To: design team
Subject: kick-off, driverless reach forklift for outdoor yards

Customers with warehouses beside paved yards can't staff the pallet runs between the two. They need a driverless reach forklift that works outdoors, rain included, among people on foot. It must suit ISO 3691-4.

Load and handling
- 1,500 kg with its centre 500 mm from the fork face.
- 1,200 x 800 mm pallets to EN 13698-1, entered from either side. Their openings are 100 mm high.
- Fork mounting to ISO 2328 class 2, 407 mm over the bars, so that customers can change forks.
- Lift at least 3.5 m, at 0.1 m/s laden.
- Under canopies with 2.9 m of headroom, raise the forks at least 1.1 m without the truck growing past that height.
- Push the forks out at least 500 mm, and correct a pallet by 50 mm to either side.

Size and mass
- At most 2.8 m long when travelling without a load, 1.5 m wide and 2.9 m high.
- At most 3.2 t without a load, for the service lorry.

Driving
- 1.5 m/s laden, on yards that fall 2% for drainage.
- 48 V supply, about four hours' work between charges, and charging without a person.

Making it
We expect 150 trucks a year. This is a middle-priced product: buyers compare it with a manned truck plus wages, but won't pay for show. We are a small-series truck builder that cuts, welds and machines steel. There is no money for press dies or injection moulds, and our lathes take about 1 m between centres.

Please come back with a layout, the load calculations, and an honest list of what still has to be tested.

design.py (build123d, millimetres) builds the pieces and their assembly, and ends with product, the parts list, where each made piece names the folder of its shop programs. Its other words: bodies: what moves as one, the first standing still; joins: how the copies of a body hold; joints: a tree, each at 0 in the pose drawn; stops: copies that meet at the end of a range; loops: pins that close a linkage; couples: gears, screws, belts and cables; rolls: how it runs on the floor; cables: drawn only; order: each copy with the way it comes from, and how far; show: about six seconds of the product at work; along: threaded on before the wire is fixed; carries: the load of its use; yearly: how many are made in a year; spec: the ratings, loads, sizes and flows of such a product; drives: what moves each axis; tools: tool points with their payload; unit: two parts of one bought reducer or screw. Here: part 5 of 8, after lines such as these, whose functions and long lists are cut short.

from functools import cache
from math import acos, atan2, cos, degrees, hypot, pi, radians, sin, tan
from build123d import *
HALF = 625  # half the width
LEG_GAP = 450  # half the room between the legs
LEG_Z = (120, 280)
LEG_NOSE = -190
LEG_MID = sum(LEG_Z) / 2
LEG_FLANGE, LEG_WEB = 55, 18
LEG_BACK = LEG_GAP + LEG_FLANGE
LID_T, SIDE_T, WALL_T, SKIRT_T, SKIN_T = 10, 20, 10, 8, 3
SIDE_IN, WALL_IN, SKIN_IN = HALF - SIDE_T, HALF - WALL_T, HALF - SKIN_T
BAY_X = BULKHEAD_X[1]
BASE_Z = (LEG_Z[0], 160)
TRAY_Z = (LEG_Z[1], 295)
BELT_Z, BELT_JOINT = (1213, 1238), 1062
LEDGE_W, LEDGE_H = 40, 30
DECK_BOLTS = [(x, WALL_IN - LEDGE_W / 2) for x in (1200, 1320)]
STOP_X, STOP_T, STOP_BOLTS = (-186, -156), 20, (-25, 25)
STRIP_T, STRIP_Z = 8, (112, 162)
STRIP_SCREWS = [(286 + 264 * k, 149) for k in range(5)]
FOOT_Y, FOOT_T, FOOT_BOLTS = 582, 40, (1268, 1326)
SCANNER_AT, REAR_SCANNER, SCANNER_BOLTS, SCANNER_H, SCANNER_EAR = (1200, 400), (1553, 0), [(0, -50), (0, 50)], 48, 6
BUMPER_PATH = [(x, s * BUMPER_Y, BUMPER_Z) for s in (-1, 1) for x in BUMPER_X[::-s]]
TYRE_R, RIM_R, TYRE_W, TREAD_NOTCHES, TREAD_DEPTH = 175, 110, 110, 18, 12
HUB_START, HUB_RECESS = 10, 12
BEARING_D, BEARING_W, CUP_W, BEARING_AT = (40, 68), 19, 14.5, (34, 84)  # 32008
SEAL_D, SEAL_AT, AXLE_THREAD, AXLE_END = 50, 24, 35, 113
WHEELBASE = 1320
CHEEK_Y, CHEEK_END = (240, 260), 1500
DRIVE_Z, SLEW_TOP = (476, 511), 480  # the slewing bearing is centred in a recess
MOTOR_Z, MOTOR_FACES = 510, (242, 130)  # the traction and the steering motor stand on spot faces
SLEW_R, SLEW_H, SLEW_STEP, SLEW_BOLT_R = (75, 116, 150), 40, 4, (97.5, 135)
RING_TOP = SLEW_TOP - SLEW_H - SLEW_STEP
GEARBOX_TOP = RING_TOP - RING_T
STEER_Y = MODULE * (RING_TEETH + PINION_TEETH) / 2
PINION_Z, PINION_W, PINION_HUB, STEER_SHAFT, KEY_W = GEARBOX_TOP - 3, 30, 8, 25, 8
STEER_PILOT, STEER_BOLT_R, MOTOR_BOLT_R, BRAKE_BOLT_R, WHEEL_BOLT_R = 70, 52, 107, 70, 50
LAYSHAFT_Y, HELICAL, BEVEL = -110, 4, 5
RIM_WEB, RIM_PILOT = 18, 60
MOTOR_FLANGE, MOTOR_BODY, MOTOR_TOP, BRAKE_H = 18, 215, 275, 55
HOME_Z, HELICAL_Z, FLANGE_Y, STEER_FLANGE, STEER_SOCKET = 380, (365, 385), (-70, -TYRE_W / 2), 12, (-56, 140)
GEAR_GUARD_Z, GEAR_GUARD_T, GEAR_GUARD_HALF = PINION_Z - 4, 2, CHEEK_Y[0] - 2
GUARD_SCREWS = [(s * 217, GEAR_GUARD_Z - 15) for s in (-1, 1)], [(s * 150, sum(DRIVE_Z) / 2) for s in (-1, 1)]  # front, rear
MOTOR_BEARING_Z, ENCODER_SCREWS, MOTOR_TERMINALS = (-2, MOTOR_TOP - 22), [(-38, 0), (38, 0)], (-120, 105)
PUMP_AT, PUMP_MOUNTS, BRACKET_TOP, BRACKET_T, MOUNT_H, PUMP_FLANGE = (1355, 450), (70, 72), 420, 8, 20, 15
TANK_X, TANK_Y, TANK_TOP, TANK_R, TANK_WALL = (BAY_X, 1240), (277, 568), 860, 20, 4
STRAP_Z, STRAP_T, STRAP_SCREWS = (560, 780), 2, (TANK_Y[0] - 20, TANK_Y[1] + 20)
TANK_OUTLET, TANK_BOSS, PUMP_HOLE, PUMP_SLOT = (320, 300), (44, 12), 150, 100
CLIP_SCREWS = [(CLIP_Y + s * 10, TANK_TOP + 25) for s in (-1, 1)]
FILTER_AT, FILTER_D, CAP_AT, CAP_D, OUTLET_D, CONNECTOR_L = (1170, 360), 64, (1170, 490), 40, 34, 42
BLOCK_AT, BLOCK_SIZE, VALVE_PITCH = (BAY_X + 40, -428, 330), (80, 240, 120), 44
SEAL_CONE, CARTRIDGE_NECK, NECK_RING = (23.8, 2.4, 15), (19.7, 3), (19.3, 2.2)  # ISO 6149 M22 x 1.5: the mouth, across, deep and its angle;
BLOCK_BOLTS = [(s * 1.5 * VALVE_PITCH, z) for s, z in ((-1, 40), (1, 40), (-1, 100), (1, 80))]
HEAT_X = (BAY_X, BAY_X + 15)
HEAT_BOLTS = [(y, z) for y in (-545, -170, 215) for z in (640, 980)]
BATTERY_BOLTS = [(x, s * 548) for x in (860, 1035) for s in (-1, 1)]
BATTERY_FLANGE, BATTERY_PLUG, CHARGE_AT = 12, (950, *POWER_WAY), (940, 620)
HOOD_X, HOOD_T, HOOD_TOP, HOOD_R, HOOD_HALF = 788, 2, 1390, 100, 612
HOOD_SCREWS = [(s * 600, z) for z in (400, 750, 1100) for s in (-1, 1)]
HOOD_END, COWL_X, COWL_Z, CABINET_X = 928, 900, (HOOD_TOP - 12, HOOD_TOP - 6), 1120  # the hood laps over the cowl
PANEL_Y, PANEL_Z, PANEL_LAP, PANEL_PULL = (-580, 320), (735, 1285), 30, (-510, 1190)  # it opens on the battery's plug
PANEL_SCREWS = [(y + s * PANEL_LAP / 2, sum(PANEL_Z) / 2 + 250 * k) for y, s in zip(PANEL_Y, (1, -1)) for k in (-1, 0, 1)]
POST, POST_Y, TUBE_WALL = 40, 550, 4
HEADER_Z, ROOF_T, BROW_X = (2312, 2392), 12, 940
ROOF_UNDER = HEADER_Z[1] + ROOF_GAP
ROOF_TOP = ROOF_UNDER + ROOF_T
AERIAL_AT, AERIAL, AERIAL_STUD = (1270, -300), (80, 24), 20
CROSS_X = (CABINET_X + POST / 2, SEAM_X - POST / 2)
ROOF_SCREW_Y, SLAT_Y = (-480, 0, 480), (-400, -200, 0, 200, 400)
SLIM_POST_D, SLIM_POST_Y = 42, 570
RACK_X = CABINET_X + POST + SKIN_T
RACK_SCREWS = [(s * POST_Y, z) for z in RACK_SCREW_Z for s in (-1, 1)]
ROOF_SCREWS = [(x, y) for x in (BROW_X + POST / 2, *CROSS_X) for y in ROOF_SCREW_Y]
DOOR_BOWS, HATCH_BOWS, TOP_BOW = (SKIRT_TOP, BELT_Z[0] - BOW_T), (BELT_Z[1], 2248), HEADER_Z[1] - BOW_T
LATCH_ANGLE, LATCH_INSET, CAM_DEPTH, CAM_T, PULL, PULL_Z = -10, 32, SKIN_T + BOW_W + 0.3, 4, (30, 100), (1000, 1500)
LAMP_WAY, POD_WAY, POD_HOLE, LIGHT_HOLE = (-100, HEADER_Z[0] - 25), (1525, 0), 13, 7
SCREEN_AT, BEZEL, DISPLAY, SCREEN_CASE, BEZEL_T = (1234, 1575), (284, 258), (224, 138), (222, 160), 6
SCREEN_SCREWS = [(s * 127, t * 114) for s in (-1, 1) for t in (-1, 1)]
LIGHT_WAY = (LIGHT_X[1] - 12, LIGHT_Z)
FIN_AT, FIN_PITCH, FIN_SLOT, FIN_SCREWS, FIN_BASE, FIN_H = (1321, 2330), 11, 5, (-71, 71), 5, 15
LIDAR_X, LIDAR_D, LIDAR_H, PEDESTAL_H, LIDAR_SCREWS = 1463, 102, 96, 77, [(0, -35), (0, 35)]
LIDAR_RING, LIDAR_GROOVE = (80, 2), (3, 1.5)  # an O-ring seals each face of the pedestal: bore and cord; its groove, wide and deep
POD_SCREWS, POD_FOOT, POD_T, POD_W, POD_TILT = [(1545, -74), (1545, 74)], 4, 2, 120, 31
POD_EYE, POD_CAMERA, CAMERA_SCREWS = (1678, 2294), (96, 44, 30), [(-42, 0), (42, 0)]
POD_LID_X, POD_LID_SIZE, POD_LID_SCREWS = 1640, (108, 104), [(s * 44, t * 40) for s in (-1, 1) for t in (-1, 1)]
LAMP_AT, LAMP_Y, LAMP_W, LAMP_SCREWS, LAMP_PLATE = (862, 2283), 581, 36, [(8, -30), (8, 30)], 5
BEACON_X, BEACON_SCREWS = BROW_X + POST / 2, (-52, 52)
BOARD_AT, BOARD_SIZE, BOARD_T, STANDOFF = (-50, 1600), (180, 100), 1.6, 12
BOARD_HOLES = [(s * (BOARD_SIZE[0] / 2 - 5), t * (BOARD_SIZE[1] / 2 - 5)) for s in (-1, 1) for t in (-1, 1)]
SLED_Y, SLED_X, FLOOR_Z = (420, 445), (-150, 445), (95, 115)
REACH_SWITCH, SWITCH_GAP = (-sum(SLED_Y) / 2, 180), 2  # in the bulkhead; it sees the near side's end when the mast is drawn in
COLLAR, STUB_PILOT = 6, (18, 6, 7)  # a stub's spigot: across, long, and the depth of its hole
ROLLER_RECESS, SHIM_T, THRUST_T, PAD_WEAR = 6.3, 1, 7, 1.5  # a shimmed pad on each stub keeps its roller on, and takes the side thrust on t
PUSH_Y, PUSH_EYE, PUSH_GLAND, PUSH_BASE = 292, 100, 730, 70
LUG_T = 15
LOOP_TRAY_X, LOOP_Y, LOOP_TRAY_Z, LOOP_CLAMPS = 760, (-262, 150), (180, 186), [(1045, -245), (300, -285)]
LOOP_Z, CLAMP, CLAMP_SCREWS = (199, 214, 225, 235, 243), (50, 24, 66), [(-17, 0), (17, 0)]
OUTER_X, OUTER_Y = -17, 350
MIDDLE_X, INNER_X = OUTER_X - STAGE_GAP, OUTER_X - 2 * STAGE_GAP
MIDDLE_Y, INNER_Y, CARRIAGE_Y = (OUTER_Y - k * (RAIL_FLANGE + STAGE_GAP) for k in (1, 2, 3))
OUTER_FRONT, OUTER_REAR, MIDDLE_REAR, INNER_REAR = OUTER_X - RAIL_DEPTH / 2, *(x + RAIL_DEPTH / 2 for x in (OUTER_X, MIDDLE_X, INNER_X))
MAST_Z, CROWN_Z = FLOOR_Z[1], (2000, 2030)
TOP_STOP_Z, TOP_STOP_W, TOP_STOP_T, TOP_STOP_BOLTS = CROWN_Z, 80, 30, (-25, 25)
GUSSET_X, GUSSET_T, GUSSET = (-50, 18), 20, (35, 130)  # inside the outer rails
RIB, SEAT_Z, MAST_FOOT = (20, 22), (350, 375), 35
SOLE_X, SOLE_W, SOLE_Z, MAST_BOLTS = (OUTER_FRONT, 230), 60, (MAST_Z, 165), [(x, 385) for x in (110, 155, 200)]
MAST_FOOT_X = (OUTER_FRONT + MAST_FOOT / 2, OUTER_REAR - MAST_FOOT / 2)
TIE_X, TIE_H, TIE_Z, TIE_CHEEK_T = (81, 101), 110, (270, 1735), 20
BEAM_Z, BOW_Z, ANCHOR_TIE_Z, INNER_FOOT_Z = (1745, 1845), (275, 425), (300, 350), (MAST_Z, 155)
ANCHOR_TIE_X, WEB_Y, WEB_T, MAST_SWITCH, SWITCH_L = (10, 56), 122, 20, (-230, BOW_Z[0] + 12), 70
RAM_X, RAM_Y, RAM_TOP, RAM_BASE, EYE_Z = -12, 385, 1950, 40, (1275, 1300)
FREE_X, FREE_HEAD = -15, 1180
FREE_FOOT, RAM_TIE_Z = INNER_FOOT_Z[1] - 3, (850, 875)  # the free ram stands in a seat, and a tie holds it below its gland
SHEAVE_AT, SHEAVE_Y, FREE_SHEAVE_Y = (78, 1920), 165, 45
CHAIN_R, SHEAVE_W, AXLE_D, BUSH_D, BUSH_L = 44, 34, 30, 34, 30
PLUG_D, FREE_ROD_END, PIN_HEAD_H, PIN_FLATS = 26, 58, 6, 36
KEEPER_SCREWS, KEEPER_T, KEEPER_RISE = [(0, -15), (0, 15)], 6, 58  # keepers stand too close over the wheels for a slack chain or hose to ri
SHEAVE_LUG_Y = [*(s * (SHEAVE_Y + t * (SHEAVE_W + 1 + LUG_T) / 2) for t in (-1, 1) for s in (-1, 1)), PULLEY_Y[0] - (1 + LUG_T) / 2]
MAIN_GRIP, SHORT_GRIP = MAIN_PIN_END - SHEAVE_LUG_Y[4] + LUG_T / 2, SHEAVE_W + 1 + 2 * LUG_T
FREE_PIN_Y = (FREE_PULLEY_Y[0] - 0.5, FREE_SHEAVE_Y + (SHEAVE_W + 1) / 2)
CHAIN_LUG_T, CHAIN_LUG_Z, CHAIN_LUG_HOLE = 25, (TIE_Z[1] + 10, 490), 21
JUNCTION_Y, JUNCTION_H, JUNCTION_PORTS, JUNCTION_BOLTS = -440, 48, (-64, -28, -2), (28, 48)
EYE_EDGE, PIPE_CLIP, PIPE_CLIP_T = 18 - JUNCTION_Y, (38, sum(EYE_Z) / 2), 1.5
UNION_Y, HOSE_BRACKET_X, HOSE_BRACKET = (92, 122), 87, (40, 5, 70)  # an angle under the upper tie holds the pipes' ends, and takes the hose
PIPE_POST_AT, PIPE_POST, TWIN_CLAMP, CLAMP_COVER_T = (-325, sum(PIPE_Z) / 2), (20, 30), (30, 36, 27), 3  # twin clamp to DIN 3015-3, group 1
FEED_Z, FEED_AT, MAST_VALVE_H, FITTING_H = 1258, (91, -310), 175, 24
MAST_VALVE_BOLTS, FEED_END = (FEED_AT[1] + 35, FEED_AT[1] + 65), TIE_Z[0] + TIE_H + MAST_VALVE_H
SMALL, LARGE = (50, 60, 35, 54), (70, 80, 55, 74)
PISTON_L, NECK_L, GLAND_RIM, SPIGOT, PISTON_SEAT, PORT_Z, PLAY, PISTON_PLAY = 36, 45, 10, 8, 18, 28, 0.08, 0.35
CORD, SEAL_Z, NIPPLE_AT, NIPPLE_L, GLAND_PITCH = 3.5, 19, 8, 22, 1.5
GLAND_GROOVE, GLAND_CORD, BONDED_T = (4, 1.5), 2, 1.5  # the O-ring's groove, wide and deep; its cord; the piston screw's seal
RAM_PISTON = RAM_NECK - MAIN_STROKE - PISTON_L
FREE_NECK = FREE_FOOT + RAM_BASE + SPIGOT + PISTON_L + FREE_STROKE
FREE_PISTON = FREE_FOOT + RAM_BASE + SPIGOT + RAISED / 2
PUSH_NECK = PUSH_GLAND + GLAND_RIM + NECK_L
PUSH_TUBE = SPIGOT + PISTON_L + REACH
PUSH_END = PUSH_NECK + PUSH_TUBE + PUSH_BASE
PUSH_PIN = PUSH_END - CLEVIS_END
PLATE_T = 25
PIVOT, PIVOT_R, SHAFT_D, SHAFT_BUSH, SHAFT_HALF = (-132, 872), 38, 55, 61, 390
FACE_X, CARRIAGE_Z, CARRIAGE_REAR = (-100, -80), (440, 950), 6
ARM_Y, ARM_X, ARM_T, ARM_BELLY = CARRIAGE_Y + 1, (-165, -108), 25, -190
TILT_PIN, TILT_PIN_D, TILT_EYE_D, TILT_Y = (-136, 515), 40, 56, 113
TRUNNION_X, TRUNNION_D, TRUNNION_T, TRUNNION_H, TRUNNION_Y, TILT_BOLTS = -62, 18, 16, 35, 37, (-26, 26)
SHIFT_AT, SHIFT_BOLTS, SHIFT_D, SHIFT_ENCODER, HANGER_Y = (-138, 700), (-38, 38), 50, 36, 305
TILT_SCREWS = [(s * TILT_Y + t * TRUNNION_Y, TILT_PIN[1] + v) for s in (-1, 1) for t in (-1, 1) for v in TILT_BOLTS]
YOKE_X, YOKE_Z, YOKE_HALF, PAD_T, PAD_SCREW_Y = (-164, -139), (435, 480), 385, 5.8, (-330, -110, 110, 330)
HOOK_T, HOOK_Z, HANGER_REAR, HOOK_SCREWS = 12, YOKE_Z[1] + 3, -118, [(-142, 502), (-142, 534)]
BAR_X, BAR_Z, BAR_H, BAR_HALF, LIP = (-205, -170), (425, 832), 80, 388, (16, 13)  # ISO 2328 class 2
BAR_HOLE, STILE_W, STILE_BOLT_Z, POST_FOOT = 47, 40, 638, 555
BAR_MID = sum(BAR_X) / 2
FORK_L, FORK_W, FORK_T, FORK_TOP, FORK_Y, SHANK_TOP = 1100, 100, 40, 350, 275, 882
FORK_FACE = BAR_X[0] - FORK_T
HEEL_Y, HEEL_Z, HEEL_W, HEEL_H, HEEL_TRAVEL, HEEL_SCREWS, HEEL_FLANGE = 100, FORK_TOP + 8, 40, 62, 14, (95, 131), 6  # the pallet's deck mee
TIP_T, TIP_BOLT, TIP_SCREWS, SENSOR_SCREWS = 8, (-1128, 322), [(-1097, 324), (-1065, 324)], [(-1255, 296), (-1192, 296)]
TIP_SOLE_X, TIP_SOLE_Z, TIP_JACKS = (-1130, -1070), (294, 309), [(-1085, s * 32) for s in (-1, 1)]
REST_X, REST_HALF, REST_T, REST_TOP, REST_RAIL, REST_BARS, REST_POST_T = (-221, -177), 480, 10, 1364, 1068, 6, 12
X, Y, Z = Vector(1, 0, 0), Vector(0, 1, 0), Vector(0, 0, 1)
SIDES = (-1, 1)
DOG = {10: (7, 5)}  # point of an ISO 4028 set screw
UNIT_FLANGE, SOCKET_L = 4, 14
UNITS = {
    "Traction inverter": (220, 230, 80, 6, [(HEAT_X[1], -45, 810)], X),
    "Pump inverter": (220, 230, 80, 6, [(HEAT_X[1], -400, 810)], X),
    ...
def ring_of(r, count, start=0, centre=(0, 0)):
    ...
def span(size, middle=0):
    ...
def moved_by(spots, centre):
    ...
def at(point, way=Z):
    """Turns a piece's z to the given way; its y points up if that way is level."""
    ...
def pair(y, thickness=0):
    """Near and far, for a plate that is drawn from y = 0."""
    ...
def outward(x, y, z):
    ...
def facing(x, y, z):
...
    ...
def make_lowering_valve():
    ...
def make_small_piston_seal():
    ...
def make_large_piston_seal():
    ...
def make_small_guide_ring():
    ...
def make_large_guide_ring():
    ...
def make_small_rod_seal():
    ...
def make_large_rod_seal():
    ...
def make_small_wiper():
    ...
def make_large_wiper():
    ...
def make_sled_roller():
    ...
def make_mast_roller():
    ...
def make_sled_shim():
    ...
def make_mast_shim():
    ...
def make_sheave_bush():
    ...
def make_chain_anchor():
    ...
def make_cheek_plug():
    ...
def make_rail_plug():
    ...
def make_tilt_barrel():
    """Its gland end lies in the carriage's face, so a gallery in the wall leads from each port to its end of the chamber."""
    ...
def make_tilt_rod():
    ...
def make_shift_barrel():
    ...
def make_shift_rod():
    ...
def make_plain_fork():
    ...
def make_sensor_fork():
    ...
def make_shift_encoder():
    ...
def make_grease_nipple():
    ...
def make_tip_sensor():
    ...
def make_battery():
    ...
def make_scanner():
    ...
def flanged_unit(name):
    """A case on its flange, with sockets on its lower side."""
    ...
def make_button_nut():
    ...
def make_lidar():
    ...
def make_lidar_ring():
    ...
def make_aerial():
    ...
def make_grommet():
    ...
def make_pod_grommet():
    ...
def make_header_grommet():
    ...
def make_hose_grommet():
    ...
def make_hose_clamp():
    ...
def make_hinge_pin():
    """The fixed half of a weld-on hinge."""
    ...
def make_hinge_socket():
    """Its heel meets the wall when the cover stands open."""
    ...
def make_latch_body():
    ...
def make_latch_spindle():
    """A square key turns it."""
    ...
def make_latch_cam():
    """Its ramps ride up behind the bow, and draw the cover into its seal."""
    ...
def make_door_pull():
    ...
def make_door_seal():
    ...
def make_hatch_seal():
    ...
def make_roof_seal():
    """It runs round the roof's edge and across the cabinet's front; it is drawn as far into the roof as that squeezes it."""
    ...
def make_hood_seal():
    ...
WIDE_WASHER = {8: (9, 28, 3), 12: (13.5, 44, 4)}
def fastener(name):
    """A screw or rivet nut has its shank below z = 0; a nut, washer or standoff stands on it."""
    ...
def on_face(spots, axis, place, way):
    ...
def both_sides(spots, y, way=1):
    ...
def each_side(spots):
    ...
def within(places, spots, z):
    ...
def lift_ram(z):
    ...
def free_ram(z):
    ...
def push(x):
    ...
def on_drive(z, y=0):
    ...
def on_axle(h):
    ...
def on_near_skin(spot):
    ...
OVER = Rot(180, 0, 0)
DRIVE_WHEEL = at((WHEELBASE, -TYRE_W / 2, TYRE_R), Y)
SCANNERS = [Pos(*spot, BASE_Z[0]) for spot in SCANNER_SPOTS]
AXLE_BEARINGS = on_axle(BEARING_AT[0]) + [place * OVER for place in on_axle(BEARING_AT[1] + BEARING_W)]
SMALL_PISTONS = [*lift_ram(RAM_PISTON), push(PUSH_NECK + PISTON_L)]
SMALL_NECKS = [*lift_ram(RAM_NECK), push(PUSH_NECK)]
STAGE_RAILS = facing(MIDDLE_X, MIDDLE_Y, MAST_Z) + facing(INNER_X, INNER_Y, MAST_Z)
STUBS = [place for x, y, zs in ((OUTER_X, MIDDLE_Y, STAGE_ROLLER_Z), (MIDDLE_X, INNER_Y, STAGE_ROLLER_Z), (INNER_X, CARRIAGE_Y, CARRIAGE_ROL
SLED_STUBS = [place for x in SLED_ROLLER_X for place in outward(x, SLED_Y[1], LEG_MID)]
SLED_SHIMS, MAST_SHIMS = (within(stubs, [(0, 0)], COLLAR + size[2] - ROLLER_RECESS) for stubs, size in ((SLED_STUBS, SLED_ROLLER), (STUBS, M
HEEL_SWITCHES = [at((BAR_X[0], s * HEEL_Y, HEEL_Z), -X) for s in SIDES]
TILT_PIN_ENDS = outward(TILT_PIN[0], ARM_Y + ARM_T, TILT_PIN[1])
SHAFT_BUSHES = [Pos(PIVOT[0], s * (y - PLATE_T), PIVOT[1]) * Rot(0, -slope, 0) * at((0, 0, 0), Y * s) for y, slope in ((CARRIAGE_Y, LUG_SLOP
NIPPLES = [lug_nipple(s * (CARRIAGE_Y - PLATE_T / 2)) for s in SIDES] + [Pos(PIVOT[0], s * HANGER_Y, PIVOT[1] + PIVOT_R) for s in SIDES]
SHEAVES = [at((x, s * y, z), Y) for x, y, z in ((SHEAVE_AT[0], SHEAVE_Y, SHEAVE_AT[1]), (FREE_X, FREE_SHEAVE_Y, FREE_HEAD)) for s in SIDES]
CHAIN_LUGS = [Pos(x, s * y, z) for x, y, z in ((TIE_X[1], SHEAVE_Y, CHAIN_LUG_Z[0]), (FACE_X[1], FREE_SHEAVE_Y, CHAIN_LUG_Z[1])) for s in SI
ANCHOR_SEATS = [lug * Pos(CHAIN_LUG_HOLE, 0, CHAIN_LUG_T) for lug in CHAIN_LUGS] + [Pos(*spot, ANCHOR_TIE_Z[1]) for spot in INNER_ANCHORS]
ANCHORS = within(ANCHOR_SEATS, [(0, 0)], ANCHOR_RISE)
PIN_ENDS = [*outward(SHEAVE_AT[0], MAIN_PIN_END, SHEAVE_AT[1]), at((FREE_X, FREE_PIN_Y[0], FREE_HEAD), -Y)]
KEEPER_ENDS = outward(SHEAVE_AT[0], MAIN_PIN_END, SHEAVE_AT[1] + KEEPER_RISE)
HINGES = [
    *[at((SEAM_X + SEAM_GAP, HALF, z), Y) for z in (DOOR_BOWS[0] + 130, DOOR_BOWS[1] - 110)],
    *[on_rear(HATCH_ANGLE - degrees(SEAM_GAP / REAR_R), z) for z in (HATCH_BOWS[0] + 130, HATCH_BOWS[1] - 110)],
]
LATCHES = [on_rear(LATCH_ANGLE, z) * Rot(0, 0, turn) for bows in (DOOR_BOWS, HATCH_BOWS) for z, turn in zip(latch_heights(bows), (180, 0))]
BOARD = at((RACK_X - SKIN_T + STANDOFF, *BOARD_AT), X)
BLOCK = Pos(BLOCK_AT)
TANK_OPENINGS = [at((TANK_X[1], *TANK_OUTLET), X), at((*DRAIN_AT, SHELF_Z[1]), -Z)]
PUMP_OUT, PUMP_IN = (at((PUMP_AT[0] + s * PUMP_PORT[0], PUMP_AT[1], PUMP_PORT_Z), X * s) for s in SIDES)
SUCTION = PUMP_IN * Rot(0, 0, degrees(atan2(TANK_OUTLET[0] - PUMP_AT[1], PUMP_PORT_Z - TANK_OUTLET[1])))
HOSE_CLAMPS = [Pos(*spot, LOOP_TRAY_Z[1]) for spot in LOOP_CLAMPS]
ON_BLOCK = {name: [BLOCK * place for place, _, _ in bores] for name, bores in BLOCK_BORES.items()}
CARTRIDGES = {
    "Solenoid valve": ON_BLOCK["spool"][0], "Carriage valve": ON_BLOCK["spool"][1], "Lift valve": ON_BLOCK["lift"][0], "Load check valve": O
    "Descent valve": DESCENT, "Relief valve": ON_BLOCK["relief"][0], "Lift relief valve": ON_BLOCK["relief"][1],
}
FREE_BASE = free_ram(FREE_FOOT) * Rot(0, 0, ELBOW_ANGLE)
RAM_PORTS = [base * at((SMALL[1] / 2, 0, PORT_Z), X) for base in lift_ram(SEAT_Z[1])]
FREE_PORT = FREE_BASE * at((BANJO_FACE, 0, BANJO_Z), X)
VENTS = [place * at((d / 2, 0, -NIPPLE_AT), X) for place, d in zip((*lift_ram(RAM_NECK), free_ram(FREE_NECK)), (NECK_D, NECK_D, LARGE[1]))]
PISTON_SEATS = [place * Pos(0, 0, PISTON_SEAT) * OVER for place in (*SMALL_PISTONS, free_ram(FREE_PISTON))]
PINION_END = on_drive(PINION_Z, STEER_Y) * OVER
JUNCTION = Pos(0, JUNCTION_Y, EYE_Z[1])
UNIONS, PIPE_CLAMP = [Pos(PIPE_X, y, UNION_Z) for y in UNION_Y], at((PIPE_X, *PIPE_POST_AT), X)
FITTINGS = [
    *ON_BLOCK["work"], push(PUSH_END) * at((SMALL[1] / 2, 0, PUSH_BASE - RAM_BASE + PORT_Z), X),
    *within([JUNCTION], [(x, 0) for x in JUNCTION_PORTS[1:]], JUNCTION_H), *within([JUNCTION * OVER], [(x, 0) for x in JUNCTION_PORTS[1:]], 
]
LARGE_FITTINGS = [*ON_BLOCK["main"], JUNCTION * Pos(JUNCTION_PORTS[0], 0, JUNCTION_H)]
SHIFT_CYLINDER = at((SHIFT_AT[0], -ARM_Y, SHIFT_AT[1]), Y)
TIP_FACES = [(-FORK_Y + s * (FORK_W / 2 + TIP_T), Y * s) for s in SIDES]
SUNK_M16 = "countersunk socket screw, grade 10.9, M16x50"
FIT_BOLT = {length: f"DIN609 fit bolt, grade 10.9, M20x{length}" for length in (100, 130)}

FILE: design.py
CLEVIS_ENDS = [at((x, PUSH_Y + half + LUG_T, LEG_MID), Y) for x, half in ((PUSH_PIN, 31), (PUSH_EYE, 18))]
RIVET_L = {4: 10, 5: 14, 6: 15, 8: 17}
RIVET_NUT = {d: f"blind rivet nut, steel, {'spacer' if d == 8 else 'flush'} head, M{d}x{length}" for d, length in RIVET_L.items()}
UNIT_SCREWS = {4: "ISO7380 M4x12", 5: "ISO7380 M5x16", 6: "ISO4762 M6x16"}

# Screws of M8 and over, and all on the mast, forks and wheels, are set with thread locker
FASTENERS = {
    "Stop screw": ("ISO4762 M12x35", both_sides([(sum(STOP_X) / 2, LEG_MID + v) for v in STOP_BOLTS], LEG_BACK - LEG_WEB - STOP_T, -1)),
    "Bumper screw": ("ISO7380 M8x25", both_sides(STRIP_SCREWS, HALF + STRIP_T)),
    "Foot screw": ("ISO4762 M12x60", on_face(each_side(BASE_HOLES[0]), Z, BASE_Z[1], Z)),
    "Scanner screw": ("ISO4762 M6x16", within([place * OVER for place in SCANNERS], SCANNER_BOLTS, SCANNER_EAR)),
    "Wheel bolt": ("ISO4017 M12x30", within([DRIVE_WHEEL], ring_of(WHEEL_BOLT_R, 6), RIM_WEB)),
    "Ring screw": ("ISO4762 M10x70", within([on_drive(RING_TOP)], ring_of(SLEW_BOLT_R[0], 8), SLEW_H - 12)),
    "Slewing screw": ("ISO4762 M10x55", within([on_drive(DRIVE_Z[1])], ring_of(SLEW_BOLT_R[1], 8, 22.5), 0)),
    "Motor screw": ("ISO4762 M10x40", within([on_drive(MOTOR_Z)], ring_of(MOTOR_BOLT_R, 4, 45), MOTOR_FLANGE) + within([on_drive(MOTOR_Z, STEER_Y)], ring_of(STEER_BOLT_R, 4, 45), STEER_FLANGE)),
    "Brake screw": ("ISO4762 M6x65", within([on_drive(MOTOR_Z + MOTOR_TOP)], ring_of(BRAKE_BOLT_R, 3), BRAKE_H)),
    "Encoder screw": ("ISO4762 M4x10", within([on_drive(MOTOR_Z + MOTOR_TOP + BRAKE_H)], ENCODER_SCREWS, 3)),
    "Pinion washer": ("DIN440 washer M8", [PINION_END]),
    "Pinion screw": ("ISO7380 M8x20", [PINION_END * Pos(0, 0, 3)]),
    "Guard screw": ("ISO4762 M6x12", [place for spots, x in zip(GUARD_SCREWS, (BAY_X, CHEEK_END)) for place in on_face(spots, X, x + GEAR_GUARD_T, X)]),
    "Pump screw": ("ISO4762 M8x25", on_face(MOUNT_SPOTS, Z, BRACKET_TOP + MOUNT_H + PUMP_FLANGE, Z)),
    "Strap screw": ("ISO4762 M6x12", on_face([(y, z) for z in STRAP_Z for y in STRAP_SCREWS] + CLIP_SCREWS, X, BAY_X + STRAP_T, X)),
    "Block screw": ("ISO4762 M8x90", on_face(moved_by(BLOCK_BOLTS, BLOCK_AT[1:]), X, BAY_X + BLOCK_SIZE[0], X)),
    "Heat plate screw": ("ISO4762 M8x25", on_face(HEAT_BOLTS, X, HEAT_X[1], X)),
    "Battery bolt": ("ISO4017 M12x25", on_face(BATTERY_BOLTS, Z, TRAY_Z[1] + BATTERY_FLANGE, Z)),
    "Clamp screw": ("ISO4762 M6x75", within(HOSE_CLAMPS, CLAMP_SCREWS, CLAMP[2])),
    "Anchor bolt": (FIT_BOLT[130], [at((PUSH_PIN, CHEEK_Y[0], LEG_MID), -Y)]),
    "Push bolt": (FIT_BOLT[100], [at((PUSH_EYE, PUSH_Y - 18 - LUG_T, LEG_MID), -Y)]),
    "Clevis washer": ("ISO7089 M20", CLEVIS_ENDS),
    "Clevis nut": ("ISO7040 M20", within(CLEVIS_ENDS, [(0, 0)], 3)),
    "Piston washer": ("bonded sealing washer M16", PISTON_SEATS),
    "Piston screw": ("ISO4762 M16x35", within(PISTON_SEATS, [(0, 0)], BONDED_T)),
    "Ram screw": ("ISO4762 M10x35", [place * OVER for place in lift_ram(SEAT_Z[0])]),
    "Free ram screw": ("ISO4762 M10x50", [free_ram(INNER_FOOT_Z[0]) * OVER]),
    "Mast screw": ("ISO4017 M16x70", on_face(each_side(MAST_BOLTS), Z, SOLE_Z[1], Z)),
    "Crown screw": (SUNK_M16, lift_ram(CROWN_Z[1])),
    "Pin washer": ("ISO7089 M20", PIN_ENDS),
    "Pin nut": ("ISO7040 M20", [place * Pos(0, 0, 3) for place in PIN_ENDS]),
    "Pin screw": ("ISO4026 M10x12", [at((FREE_X + AXLE_D / 2 + 12, 0, FREE_HEAD), X)]),
    "Keeper bolt": ("ISO4017 M8x45", KEEPER_ENDS),
    "Keeper screw": ("ISO4762 M6x16", within([free_ram(FREE_HEAD + FREE_ROD_END)], KEEPER_SCREWS, KEEPER_T)),
    "Top stop screw": ("ISO4762 M10x40", both_sides([(INNER_X + u, sum(TOP_STOP_Z) / 2) for u in TOP_STOP_BOLTS], INNER_Y)),
    "Thrust screw": ("ISO10642 M6x20", within(SLED_SHIMS + MAST_SHIMS, [(0, 0)], SHIM_T + THRUST_T - PAD_WEAR)),
    "Jam nut": ("ISO4035 M16", ANCHOR_SEATS),
    "Anchor nut": ("ISO7040 M16", [place * Pos(0, 0, -CHAIN_LUG_T if k < 4 else ANCHOR_TIE_Z[0] - ANCHOR_TIE_Z[1]) * OVER for k, place in enumerate(ANCHOR_SEATS)]),
    "Junction screw": ("ISO4762 M8x65", within([JUNCTION], [(x, 0) for x in JUNCTION_BOLTS], JUNCTION_H)),
    "Lowering valve screw": ("ISO4762 M8x25", on_face([(FEED_AT[0], y) for y in MAST_VALVE_BOLTS], Z, TIE_Z[0] + TIE_H + 12, Z)),
    "Tilt screw": ("ISO4762 M8x50", on_face(TILT_SCREWS, X, FACE_X[1] + TRUNNION_H, X)),
    "Tilt pin washer": ("DIN440 washer M12", TILT_PIN_ENDS),
    "Tilt pin screw": ("ISO4017 M12x25", within(TILT_PIN_ENDS, [(0, 0)], WIDE_WASHER[12][2])),
    "Shaft screw": ("ISO4028 dog point set screw M10x16", on_face(each_side([(PIVOT[0], SHAFT_SCREW_Y)]), Z, PIVOT[1] + SHAFT_D / 2 + 16 - DOG[10][1], Z)),
    "Pad screw": ("ISO10642 M6x16", on_face([(y, sum(YOKE_Z) / 2) for y in PAD_SCREW_Y], X, YOKE_X[0] - PAD_T + PAD_WEAR, -X)),
    "Shift screw": ("ISO4762 M8x35", both_sides(moved_by([(0, v) for v in SHIFT_BOLTS], SHIFT_AT), ARM_Y + ARM_T)),
    "Shift rod screw": ("ISO4762 M10x40", on_face([SHIFT_AT], Y, -HANGER_Y - PLATE_T / 2, -Y)),
    "Fork screw": ("ISO10642 M12x70", on_face([(s * FORK_Y, BAR_Z[1] - BAR_HOLE) for s in SIDES], X, FORK_FACE, -X)),
    "Hook screw": ("ISO7380 M10x35", both_sides(HOOK_SCREWS, HANGER_Y + PLATE_T / 2 + HOOK_T)),
    "Heel switch screw": ("ISO4762 M6x16", within(HEEL_SWITCHES, [(0, v) for v in HEEL_SCREWS], HEEL_FLANGE)),
    "Backrest screw": ("ISO10642 M12x30", both_sides([(BAR_MID, BAR_Z[1] - BAR_HOLE), (BAR_MID, STILE_BOLT_Z)], BAR_HALF + REST_POST_T)),
    "Tip bolt": ("ISO10642 M10x20", [place for y, way in TIP_FACES for place in on_face([TIP_BOLT], Y, y, way)]),
    "Tip screw": ("ISO10642 M6x20", [place for y, way in TIP_FACES for place in on_face(TIP_SCREWS, Y, y, way)]),
    "Tip jack screw": ("ISO4026 M12x16", on_face(moved_by(TIP_JACKS, (0, -FORK_Y)), Z, TIP_SOLE_Z[0], -Z)),
    "Sensor screw": ("ISO10642 M5x16", [place for y, way in TIP_FACES for place in on_face(SENSOR_SCREWS, Y, y, way)]),
    "Deck bolt": ("ISO4762 M12x45", on_face(each_side(DECK_BOLTS), Z, BELT_Z[1], Z)),
    "Hood screw": ("ISO7380 M6x16", on_face(HOOD_SCREWS, X, HOOD_X, -X)),
    "Panel screw": ("ISO7380 M5x16", on_face(PANEL_SCREWS, X, HOOD_X - SKIN_T, -X)),
    "Panel nut": (RIVET_NUT[5], on_face(PANEL_SCREWS, X, HOOD_X, -X)),
    "Lid screw": ("ISO7380 M4x12", within([POD_LID], POD_LID_SCREWS, POD_T)),
    "Lid nut": (RIVET_NUT[4], within([POD_LID], POD_LID_SCREWS, 0)),
    "Pipe clip screw": ("ISO7380 M6x12", [at((PIPE_CLIP[0], -EYE_EDGE - PIPE_CLIP_T, PIPE_CLIP[1]), -Y)]),
    "Pipe clamp screw": ("ISO4762 M6x40", [PIPE_CLAMP * Pos(0, 0, TWIN_CLAMP[2] / 2 + CLAMP_COVER_T)]),
    "Cam screw": ("ISO7380 M5x8", within([place * OVER for place in LATCHES], [(0, 0)], CAM_DEPTH + CAM_T)),
    "Post nut": (RIVET_NUT[6], on_face(RACK_SCREWS, X, RACK_X - SKIN_T, X)),
    "Rack nut": (RIVET_NUT[5], on_face([spot for name in RACK_UNITS for spot in unit_spots(name)], X, RACK_X, X)),
    "Skin nut": (RIVET_NUT[5], [on_near_skin(spot) for spot in SKIN_NUTS]),
    "Beacon nut": (RIVET_NUT[6], on_face([(BEACON_X, y) for y in BEACON_SCREWS], Z, HEADER_Z[0], -Z)),
    "Roof nut": (RIVET_NUT[8], on_face(ROOF_SCREWS, Z, HEADER_Z[1], Z)),
    "Hood nut": (RIVET_NUT[4], on_face(unit_spots("Reach encoder"), X, HOOD_X, -X)),
    "Outlet nut": (RIVET_NUT[5], on_face(unit_spots("Outlet filter"), Y, HALF, Y)),
    "Rack screw": ("ISO7380 M6x16", on_face(RACK_SCREWS, X, RACK_X, X)),
    "Standoff": (f"STANDOFF M3x{STANDOFF}", within([BOARD], BOARD_HOLES, -STANDOFF)),
    "Board screw": ("ISO7045 M3x6", within([BOARD], BOARD_HOLES, BOARD_T)),
    "Screen screw": ("ISO7380 M5x16", within([on_near_skin(SCREEN_AT)], SCREEN_SCREWS, BEZEL_T)),
    "Fin screw": ("ISO7380 M5x25", within([on_near_skin(FIN_AT)], [(u, 0) for u in FIN_SCREWS], FIN_H)),
    "Lamp screw": ("ISO7380 M5x12", both_sides(moved_by(LAMP_SCREWS, LAMP_AT), LAMP_Y, -1)),
    "Beacon screw": ("ISO7380 M6x20", on_face([(BEACON_X, y) for y in BEACON_SCREWS], Z, HEADER_Z[0] - SKIN_T - UNIT_FLANGE, -Z)),
    "Roof screw": ("ISO10642 M8x25", on_face(ROOF_SCREWS, Z, ROOF_TOP, Z)),
    "Lidar screw": ("ISO4762 M6x100", on_face(moved_by(LIDAR_SCREWS, (LIDAR_X, 0)), Z, ROOF_UNDER, -Z)),
    "Camera screw": ("ISO7380 M4x8", within([POD_PLACE], CAMERA_SCREWS, 0)),
    "Pod screw": ("ISO7380 M6x12", on_face(POD_SCREWS, Z, ROOF_TOP + POD_FOOT, Z)),
}
for unit in UNITS:
    FASTENERS.setdefault(screw_of(unit), (UNIT_SCREWS[UNITS[unit][3]], []))[1].extend(within(unit_places(unit), unit_holes(unit), UNIT_FLANGE))


def placed(places, piece):
    return [place * piece for place in places]


def fasteners(name):
    standard, places = FASTENERS[name]
    return placed(places, fastener(standard))


def units(name):
    return placed(unit_places(name), flanged_unit(name))


if __name__ == "__main__":
    assembly = Compound(children=[
        *placed([Location(Plane((LEG_NOSE, s * LEG_BACK, LEG_MID), x_dir=Z * s, z_dir=X)) for s in SIDES], make_leg_channel()),  # Leg channel
        *placed(pair(LEG_BACK - LEG_WEB - STOP_T, STOP_T), make_reach_stop()),  # Reach stop
        *placed(pair(SIDE_IN, SIDE_T), make_side_plate()),  # Side plate
        *placed(pair(LEG_BACK, SIDE_IN - LEG_BACK), make_leg_top()),  # Leg top
        *placed(pair(LEG_BACK, SIDE_IN - LEG_BACK), make_leg_sole()),  # Leg sole
        *placed([Pos(0, 0, TYRE_R) * place for place in pair(LEG_BACK, HALF - LEG_BACK)], make_wheel_guard()),  # Wheel guard
        Pos() * make_bulkhead(),  # Bulkhead-1
        *placed(rolled_over(sum(BASE_Z) / 2), make_base_plate()),  # Base plate
        Pos() * make_skirt(),  # Skirt-1
        Pos(0, -HALF, 0) * make_near_wall(),  # Near wall-1
        Pos(0, WALL_IN, 0) * make_far_wall(),  # Far wall-1
        *placed(pair(WALL_IN - LEDGE_W, LEDGE_W), make_ledge()),  # Ledge
        *placed([Pos(0, 0, z) for z in (*DOOR_BOWS, HATCH_BOWS[0], TOP_BOW, HATCH_BOWS[1])], make_bow()),  # Bow
        Pos() * make_battery_tray(),  # Battery tray-1
        *placed(pair(LEG_GAP + 15, PLATE_T), make_battery_ramp()),  # Battery ramp
        Pos() * make_hose_tray(),  # Hose tray-1
        *placed(HOSE_CLAMPS, make_hose_clamp()),  # Hose clamp
        *placed([Pos(0, y, 0) for y, _ in HOOD_SCREWS[:2]], make_hood_post()),  # Hood post
        *placed(pair(CHEEK_Y[0], CHEEK_Y[1] - CHEEK_Y[0]), make_drive_cheek()),  # Drive cheek
        Pos() * make_drive_plate(),  # Drive plate-1
        Pos() * make_gear_guard(),  # Gear guard-1
        Pos() * make_pump_shelf(),  # Pump shelf-1
        Pos() * make_pump_bracket(),  # Pump bracket-1
        Pos(0, PUSH_Y + 31, 0) * make_anchor_lug(),  # Anchor lug-1
        Pos() * make_bumper_rail(),  # Bumper rail-1
        *placed(pair(HALF, STRIP_T), make_bumper_strip()),  # Bumper strip
        *placed([at(end, -X) for end in (BUMPER_PATH[0], BUMPER_PATH[-1])], make_rail_plug()),  # Rail plug
        *placed(rolled_over(LEG_Z[0] - STRIP_T / 2), make_bumper_stay()),  # Bumper stay
        *placed([Pos(0, s * FOOT_Y, 0) for s in SIDES], make_tip_foot()),  # Tip foot
        *placed(SCANNERS, make_scanner()),  # Scanner
        Pos() * make_scanner_shelf(),  # Scanner shelf-1
        *placed(on_axle(0), make_stub_axle()),  # Stub axle
        *placed(on_axle(HUB_START), make_wheel_hub()),  # Wheel hub
        *placed(on_axle(HUB_START + TYRE_W), make_hub_cap()),  # Hub cap
        *placed([*on_axle(HUB_START), DRIVE_WHEEL], make_tyre_band()),  # Tyre band
        *placed([*on_axle(HUB_START), DRIVE_WHEEL], make_tyre()),  # Tyre
        *placed(AXLE_BEARINGS, make_bearing_cone()),  # Bearing cone
        *placed(AXLE_BEARINGS, make_bearing_cup()),  # Bearing cup
        *placed(on_axle(SEAL_AT), make_hub_seal()),  # Hub seal
        *placed(on_axle(BEARING_AT[1] + BEARING_W), make_axle_nut()),  # Axle nut
        on_drive(0) * make_gearbox_case(),  # Gearbox case-1
        on_drive(0) * make_gearbox_pinion(),  # Gearbox pinion-1
        on_drive(0, LAYSHAFT_Y) * make_gearbox_layshaft(),  # Gearbox layshaft-1

        at((WHEELBASE, 0, TYRE_R), Y) * make_gearbox_output(),  # Gearbox output-1
        DRIVE_WHEEL * make_drive_rim(),  # Drive rim-1
        on_drive(GEARBOX_TOP) * make_ring_gear(),  # Ring gear-1
        on_drive(RING_TOP) * make_slewing_inner(),  # Slewing inner-1
        on_drive(RING_TOP) * make_slewing_outer(),  # Slewing outer-1
        on_drive(MOTOR_Z) * make_traction_case(),  # Traction case-1
        on_drive(MOTOR_Z) * make_traction_stator(),  # Traction stator-1
        on_drive(MOTOR_Z) * make_traction_shield(),  # Traction shield-1
        *placed([on_drive(MOTOR_Z + z) for z in MOTOR_BEARING_Z], make_motor_bearing()),  # Motor bearing
        on_drive(MOTOR_Z) * make_traction_rotor(),  # Traction rotor-1
        on_drive(MOTOR_Z + MOTOR_TOP) * make_brake(),  # Brake-1
        on_drive(MOTOR_Z + MOTOR_TOP + BRAKE_H) * make_motor_encoder(),  # Motor encoder-1
        on_drive(MOTOR_Z, STEER_Y) * make_steering_case(),  # Steering case-1
        on_drive(MOTOR_Z, STEER_Y) * make_steering_shaft(),  # Steering shaft-1
        on_drive(PINION_Z, STEER_Y) * make_steering_pinion(),  # Steering pinion-1
        at((WHEELBASE, -CHEEK_Y[1], HOME_Z), -Y) * make_home_switch(),  # Home switch-1
        at((BAY_X, *REACH_SWITCH), X) * make_reach_switch(),  # Reach switch-1
        *placed([Pos(*spot, BRACKET_TOP) for spot in MOUNT_SPOTS], make_rubber_mount()),  # Rubber mount
        Pos(*PUMP_AT, BRACKET_TOP + MOUNT_H) * make_pump_motor(),  # Pump motor-1
        Pos(*PUMP_AT, BRACKET_TOP + MOUNT_H) * make_pump_shield(),  # Pump shield-1
        Pos(*PUMP_AT, BRACKET_TOP + MOUNT_H) * make_gear_pump(),  # Gear pump-1
        SUCTION * make_suction_elbow(),  # Suction elbow-1
        PUMP_OUT * make_pressure_elbow(),  # Pressure elbow-1
        Pos() * make_oil_tank(),  # Oil tank-1
        *placed([Pos(0, 0, z) for z in STRAP_Z], make_tank_strap()),  # Tank strap
        Pos() * make_tank_clip(),  # Tank clip-1
        Pos(*FILTER_AT, TANK_TOP) * make_return_filter(),  # Return filter-1
        Pos(*CAP_AT, TANK_TOP) * make_tank_cap(),  # Tank cap-1
        *placed(TANK_OPENINGS, make_tank_boss()),  # Tank boss
        TANK_OPENINGS[0] * Pos(0, 0, TANK_BOSS[1]) * make_tank_connector(),  # Tank connector-1
        TANK_OPENINGS[1] * Pos(0, 0, TANK_BOSS[1]) * make_drain_cock(),  # Drain cock-1
        BLOCK * make_valve_block(),  # Valve block-1
        CARTRIDGES["Solenoid valve"] * make_solenoid_valve(),  # Solenoid valve-1
        CARTRIDGES["Carriage valve"] * make_solenoid_valve(),  # Carriage valve-1
        CARTRIDGES["Lift valve"] * make_poppet_valve(),  # Lift valve-1
        CARTRIDGES["Load check valve"] * make_check_valve(),  # Load check valve-1
        CARTRIDGES["Descent valve"] * make_descent_valve(),  # Descent valve-1
        CARTRIDGES["Relief valve"] * make_relief_valve(),  # Relief valve-1
        CARTRIDGES["Lift relief valve"] * make_relief_valve(),  # Lift relief valve-1
        *placed(within(CARTRIDGES.values(), [(0, 0)], -NECK_RING[1] / 2), make_cartridge_ring()),  # Cartridge ring
        *placed(ON_BLOCK["sensor"], make_pressure_sensor()),  # Pressure sensor
        *placed(ON_BLOCK["plug"], make_port_plug()),  # Port plug
        *placed(LARGE_FITTINGS, make_large_fitting()),  # Large fitting
        *placed(FITTINGS, make_hose_fitting()),  # Hose fitting
        *placed(RAM_PORTS, make_hose_fitting()),  # Burst valve
        FREE_PORT * make_burst_elbow(),  # Burst elbow-1
        *placed(VENTS, make_breather()),  # Breather
        Pos() * make_heat_plate(),  # Heat plate-1
        Pos() * make_battery(),  # Battery-1
        push(PUSH_END) * make_reach_base(),  # Reach base-1
        push(PUSH_NECK + PUSH_TUBE) * Rot(0, 0, -90) * make_reach_barrel(),  # Reach barrel-1
        at((PUSH_NECK + NIPPLE_AT, PUSH_Y - SMALL[1] / 2, LEG_MID), -Y) * make_weld_nipple(),  # Weld nipple-1
        push(PUSH_NECK) * make_reach_rod(),  # Reach rod-1
        *placed(lift_ram(SEAT_Z[1]), make_lift_base()),  # Lift base
        *placed(lift_ram(SEAT_Z[1] + RAM_BASE), make_lift_barrel()),  # Lift barrel
        *placed(lift_ram(RAM_PISTON + PISTON_L), make_lift_rod()),  # Lift rod
        *placed(SMALL_NECKS[:2], make_small_neck()),  # Small neck
        *placed(SMALL_NECKS, make_small_gland()),  # Small gland
        SMALL_NECKS[2] * Pos(0, 0, NECK_L - GLAND_GROOVE[0] / 2) * make_gland_ring(),  # Gland ring-1
        *placed(SMALL_PISTONS, make_small_piston()),  # Small piston
        *placed(within(SMALL_PISTONS, [(0, 0)], SEAL_Z), make_small_piston_seal()),  # Small piston seal
        *placed(SMALL_PISTONS, make_small_guide_ring()),  # Small guide ring
        *placed(SMALL_NECKS, make_small_rod_seal()),  # Small rod seal
        *placed(SMALL_NECKS, make_small_wiper()),  # Small wiper
        FREE_BASE * make_free_base(),  # Free base-1
        free_ram(FREE_FOOT + RAM_BASE) * make_free_barrel(),  # Free barrel-1
        free_ram(FREE_PISTON + PISTON_L) * make_free_rod(),  # Free rod-1
        free_ram(FREE_NECK) * make_large_gland(),  # Large gland-1
        free_ram(FREE_PISTON) * make_large_piston(),  # Large piston-1
        free_ram(FREE_PISTON + SEAL_Z) * make_large_piston_seal(),  # Large piston seal-1
        free_ram(FREE_PISTON) * make_large_guide_ring(),  # Large guide ring-1
        free_ram(FREE_NECK) * make_large_rod_seal(),  # Large rod seal-1
        free_ram(FREE_NECK) * make_large_wiper(),  # Large wiper-1
        *placed(pair(SLED_Y[0], SLED_Y[1] - SLED_Y[0]), make_sled_side()),  # Sled side
        Pos() * make_sled_floor(),  # Sled floor-1
        Pos() * make_sled_beam(),  # Sled beam-1
        Pos(*LOOP_CLAMPS[1], 0) * make_clamp_post(),  # Clamp post-1
        *placed([Pos(0, PUSH_Y, 0) * place for place in pair(18, LUG_T)], make_push_lug()),  # Push lug
        *placed(SLED_STUBS, make_sled_stub()),  # Sled stub
        *placed(within(SLED_STUBS, [(0, 0)], COLLAR), make_sled_roller()),  # Sled roller
        *placed(SLED_SHIMS, make_sled_shim()),  # Sled shim
        *placed(within(SLED_SHIMS, [(0, 0)], SHIM_T), make_sled_pad()),  # Sled pad
        *placed(facing(OUTER_X, OUTER_Y, MAST_Z), make_outer_rail()),  # Outer rail
        *placed(STAGE_RAILS[::2], make_stage_rail()),  # Stage rail
        *placed(STAGE_RAILS[1::2], make_far_stage_rail()),  # Far stage rail
        *placed([Pos(x, 0, 0) * place for x in (OUTER_FRONT + RIB[0] / 2, OUTER_REAR - RIB[0] / 2) for place in pair(OUTER_Y, RIB[1])], make_rail_rib()),  # Rail rib
        *placed([place for x in MAST_FOOT_X for place in facing(x, OUTER_Y + SOLE_W, 0)], make_mast_foot()),  # Mast foot
        *placed(rolled_over(sum(SOLE_Z) / 2), make_mast_sole()),  # Mast sole
        *placed([place * Pos(0, OUTER_Y, 0) for place in rolled_over(sum(SEAT_Z) / 2)], make_ram_seat()),  # Ram seat
        *placed(rolled_over(sum(EYE_Z) / 2), make_ram_eye()),  # Ram eye
        Pos(0, 0, TIE_Z[0]) * make_lower_tie(),  # Lower tie-1
        Pos(0, 0, TIE_Z[1]) * make_upper_tie(),  # Upper tie-1
        *placed(pair(OUTER_Y - TIE_CHEEK_T, TIE_CHEEK_T), make_lower_cheek()),  # Lower cheek
        *placed(pair(OUTER_Y - TIE_CHEEK_T, TIE_CHEEK_T), make_upper_cheek()),  # Upper cheek
        *placed(outward(SHEAVE_AT[0], OUTER_Y, SHEAVE_AT[1]), make_cheek_plug()),  # Cheek plug
        *placed(CHAIN_LUGS, make_chain_lug()),  # Chain lug
        Pos() * make_mast_crown(),  # Mast crown-1
        *placed([Pos(x, s * MIDDLE_Y, CROWN_Z[0]) * Rot(0, 0, 90 - 90 * s) for x in GUSSET_X for s in SIDES], make_crown_gusset()),  # Crown gusset
        Pos() * make_sheave_beam(),  # Sheave beam-1
        *placed([Pos(0, y, 0) for y in SHEAVE_LUG_Y], make_sheave_lug()),  # Sheave lug
        Pos() * make_middle_bow(),  # Middle bow-1
        *placed(rolled_over(sum(BOW_Z) / 2), make_bow_cheek()),  # Bow cheek
        Pos() * make_inner_foot(),  # Inner foot-1
        Pos() * make_anchor_tie(),  # Anchor tie-1
        Pos() * make_ram_tie(),  # Ram tie-1
        *placed([Pos(0, s * WEB_Y, 0) for s in SIDES], make_anchor_web()),  # Anchor web
        Pos() * make_inner_tie(),  # Inner tie-1
        *placed(STUBS, make_mast_stub()),  # Mast stub
        *placed(within(STUBS, [(0, 0)], COLLAR), make_mast_roller()),  # Mast roller
        *placed(MAST_SHIMS, make_mast_shim()),  # Mast shim
        *placed(within(MAST_SHIMS, [(0, 0)], SHIM_T), make_mast_pad()),  # Mast pad
        *placed(facing(INNER_X, INNER_Y, 0), make_top_stop()),  # Top stop
        at((TIE_X[1], *MAST_SWITCH), X) * make_mast_switch(),  # Mast switch-1
        *placed(SHEAVES, make_chain_sheave()),  # Chain sheave
        *placed(SHEAVES, make_sheave_bush()),  # Sheave bush
        at((SHEAVE_AT[0], 0, SHEAVE_AT[1]), Y) * make_hose_pulley(),  # Hose pulley-1
        at((FREE_X, 0, FREE_HEAD), Y) * make_free_pulley(),  # Free pulley-1
        free_ram(FREE_HEAD + FREE_ROD_END) * make_chain_keeper(),  # Chain keeper-1
        PIN_ENDS[1] * Pos(0, 0, -MAIN_GRIP) * OVER * make_main_pin(),  # Main pin-1
        PIN_ENDS[0] * Pos(0, 0, -SHORT_GRIP) * OVER * make_short_pin(),  # Short pin-1
        at((FREE_X, FREE_PIN_Y[1], FREE_HEAD), Y) * make_free_pin(),  # Free pin-1
        *placed(ANCHORS, make_chain_anchor()),  # Chain anchor
        JUNCTION * make_junction_block(),  # Junction block-1
        Pos() * make_upper_pipe(),  # Upper pipe-1
        Pos() * make_lower_pipe(),  # Lower pipe-1
        Pos() * make_hose_bracket(),  # Hose bracket-1
        *placed(UNIONS, make_bulkhead_union()),  # Bulkhead union
        *placed(within(UNIONS, [(0, 0)], HOSE_BRACKET[1]), make_union_nut()),  # Union nut
        Pos() * make_pipe_post(),  # Pipe post-1
        *placed([PIPE_CLAMP * OVER, PIPE_CLAMP], make_clamp_half()),  # Clamp half
        PIPE_CLAMP * Pos(0, 0, TWIN_CLAMP[2] / 2) * make_clamp_cover(),  # Clamp cover-1
        Pos() * make_feed_pipe(),  # Feed pipe-1
        Pos() * make_pipe_clip(),  # Pipe clip-1
        JUNCTION * Pos(JUNCTION_PORTS[0], 0, 0) * make_swivel_elbow(),  # Swivel elbow-1
        Pos(*FEED_AT, TIE_Z[0] + TIE_H) * make_lowering_valve(),  # Lowering valve-1
        *placed(pair(CARRIAGE_Y - PLATE_T, PLATE_T), make_carriage_side()),  # Carriage side
        Pos() * make_carriage_face(),  # Carriage face-1
        *placed(SHAFT_BUSHES, make_shaft_bush()),  # Shaft bush
        *placed(NIPPLES, make_grease_nipple()),  # Grease nipple
        at((PIVOT[0], 0, PIVOT[1]), Y) * make_cross_shaft(),  # Cross shaft-1
        *placed(pair(ARM_Y, ARM_T), make_yoke_arm()),  # Yoke arm
        Pos() * make_yoke_bar(),  # Yoke bar-1
        Pos() * make_slide_pad(),  # Slide pad-1
        *placed([Pos(0, s * TILT_Y, TILT_PIN[1]) for s in SIDES], make_tilt_barrel()),  # Tilt barrel
        *placed([Pos(0, s * TILT_Y, TILT_PIN[1]) for s in SIDES], make_tilt_rod()),  # Tilt rod
        *placed([Pos(0, y, TILT_PIN[1]) for y, _ in TILT_SCREWS[::2]], make_trunnion_block()),  # Trunnion block
        at((TILT_PIN[0], 0, TILT_PIN[1]), Y) * make_tilt_pin(),  # Tilt pin-1
        SHIFT_CYLINDER * make_shift_barrel(),  # Shift barrel-1
        SHIFT_CYLINDER * make_shift_rod(),  # Shift rod-1
        at((SHIFT_AT[0], ARM_Y, SHIFT_AT[1]), -Y) * make_shift_encoder(),  # Shift encoder-1
        *placed([Pos(0, 0, BAR_Z[1]), Pos(0, 0, BAR_Z[0]) * OVER], make_hook_bar()),  # Hook bar
        *placed(pair(BAR_HALF - STILE_W, STILE_W), make_stile()),  # Stile
        *placed([Pos(0, s * HANGER_Y, 0) for s in SIDES], make_hanger()),  # Hanger
        *placed([Pos(0, s * (HANGER_Y + (PLATE_T + HOOK_T) / 2), 0) for s in SIDES], make_lower_hook()),  # Lower hook
        Pos(0, -FORK_Y, 0) * make_sensor_fork(),  # Sensor fork-1
        Pos(0, FORK_Y, 0) * make_plain_fork(),  # Plain fork-1
        Pos(0, -FORK_Y - FORK_W / 2 - TIP_T, 0) * make_near_tip_cheek(),  # Near tip cheek-1
        Pos(0, -FORK_Y + FORK_W / 2, 0) * make_far_tip_cheek(),  # Far tip cheek-1
        Pos(0, -FORK_Y, 0) * make_tip_roof(),  # Tip roof-1
        Pos(0, -FORK_Y, 0) * make_tip_sole(),  # Tip sole-1
        Pos(0, -FORK_Y, 0) * make_tip_sensor(),  # Tip sensor-1
        Pos(0, -BAR_HALF - REST_POST_T, 0) * make_near_rest_post(),  # Near rest post-1
        Pos(0, BAR_HALF, 0) * make_far_rest_post(),  # Far rest post-1
        *placed(facing(sum(REST_X) / 2, 0, 0), make_rest_side()),  # Rest side
        Pos() * make_rest_top(),  # Rest top-1
        Pos() * make_rest_rail(),  # Rest rail-1
        *placed([Pos(0, 2 * REST_HALF * (k + 1) / (REST_BARS + 1) - REST_HALF, 0) for k in range(REST_BARS)], make_rest_bar()),  # Rest bar
        Pos() * make_deck(),  # Deck-1
        *placed(pair(WALL_IN, WALL_T), make_belt_bar()),  # Belt bar
        Pos() * make_belt_bow(),  # Belt bow-1
        *placed([Pos(x, s * POST_Y, 0) for x in CROSS_X for s in SIDES], make_tower_post()),  # Tower post
        *placed([Pos(0, s * (SKIN_IN - POST / 2), 0) for s in SIDES], make_header()),  # Header
        *placed([Pos(x, 0, 0) for x in CROSS_X], make_cross_tube()),  # Cross tube
        Pos(BEACON_X, 0, 0) * make_brow_tube(),  # Brow tube-1
        *placed([Pos(0, y, 0) for y in SLAT_Y], make_roof_slat()),  # Roof slat
        Pos() * make_cowl(),  # Cowl-1
        Pos() * make_cabinet_front(),  # Cabinet front-1
        at((CABINET_X - HOOD_T, *LAMP_WAY), -X) * make_grommet(),  # Grommet-1
        at((*POD_WAY, ROOF_UNDER), -Z) * make_pod_grommet(),  # Pod grommet-1
        *placed(both_sides([LIGHT_WAY], SKIN_IN - POST, -1), make_header_grommet()),  # Header grommet
        Pos() * make_hose_grommet(),  # Hose grommet-1
        Pos(BEACON_X, SLIM_POST_Y, 0) * make_slim_post(),  # Slim post-1
        Pos(0, -LAMP_Y - LAMP_PLATE, 0) * make_near_lamp_plate(),  # Near lamp plate-1
        Pos(0, LAMP_Y, 0) * make_far_lamp_plate(),  # Far lamp plate-1
        Pos() * make_near_skin(),  # Near skin-1
        Pos() * make_far_skin(),  # Far skin-1
        Pos() * make_rear_door(),  # Rear door-1
        Pos() * make_rear_hatch(),  # Rear hatch-1
        Pos() * make_hatch_header(),  # Hatch header-1
        Pos() * make_door_seal(),  # Door seal-1
        Pos() * make_hatch_seal(),  # Hatch seal-1
        Pos() * make_hood_seal(),  # Hood seal-1
        *placed(HINGES, make_hinge_pin()),  # Hinge pin
        *placed(HINGES, make_hinge_socket()),  # Hinge socket
        *placed(LATCHES, make_latch_body()),  # Latch body
        *placed(LATCHES, make_latch_spindle()),  # Latch spindle
        *placed(LATCHES, make_latch_cam()),  # Latch cam
        *placed([place * Pos(0, 0, -SKIN_T - 0.06) * OVER for place in LATCHES], make_button_nut()),  # Latch nut
        *placed([*(on_rear(LATCH_ANGLE, z) for z in PULL_Z), at((HOOD_X - SKIN_T, *PANEL_PULL), -X)], make_door_pull()),  # Door pull
        Pos() * make_hood(),  # Hood-1
        Pos() * make_hood_panel(),  # Hood panel-1
        Pos() * make_rack_plate(),  # Rack plate-1
        BOARD * make_valve_board(),  # Valve board-1
        Pos() * make_roof(),  # Roof-1
        Pos() * make_roof_seal(),  # Roof seal-1
        Pos(*AERIAL_AT, ROOF_TOP) * make_aerial(),  # Aerial-1
        at((*AERIAL_AT, ROOF_UNDER), -Z) * make_button_nut(),  # Aerial nut-1
        Pos(LIDAR_X, 0, ROOF_TOP) * make_lidar_pedestal(),  # Lidar pedestal-1

        *placed([Pos(LIDAR_X, 0, z) for z in span(PEDESTAL_H + LIDAR_RING[1] - 2 * LIDAR_GROOVE[1], ROOF_TOP + PEDESTAL_H / 2)], make_lidar_ring()),  # Lidar ring
        Pos(LIDAR_X, 0, ROOF_TOP + PEDESTAL_H) * make_lidar(),  # Lidar-1
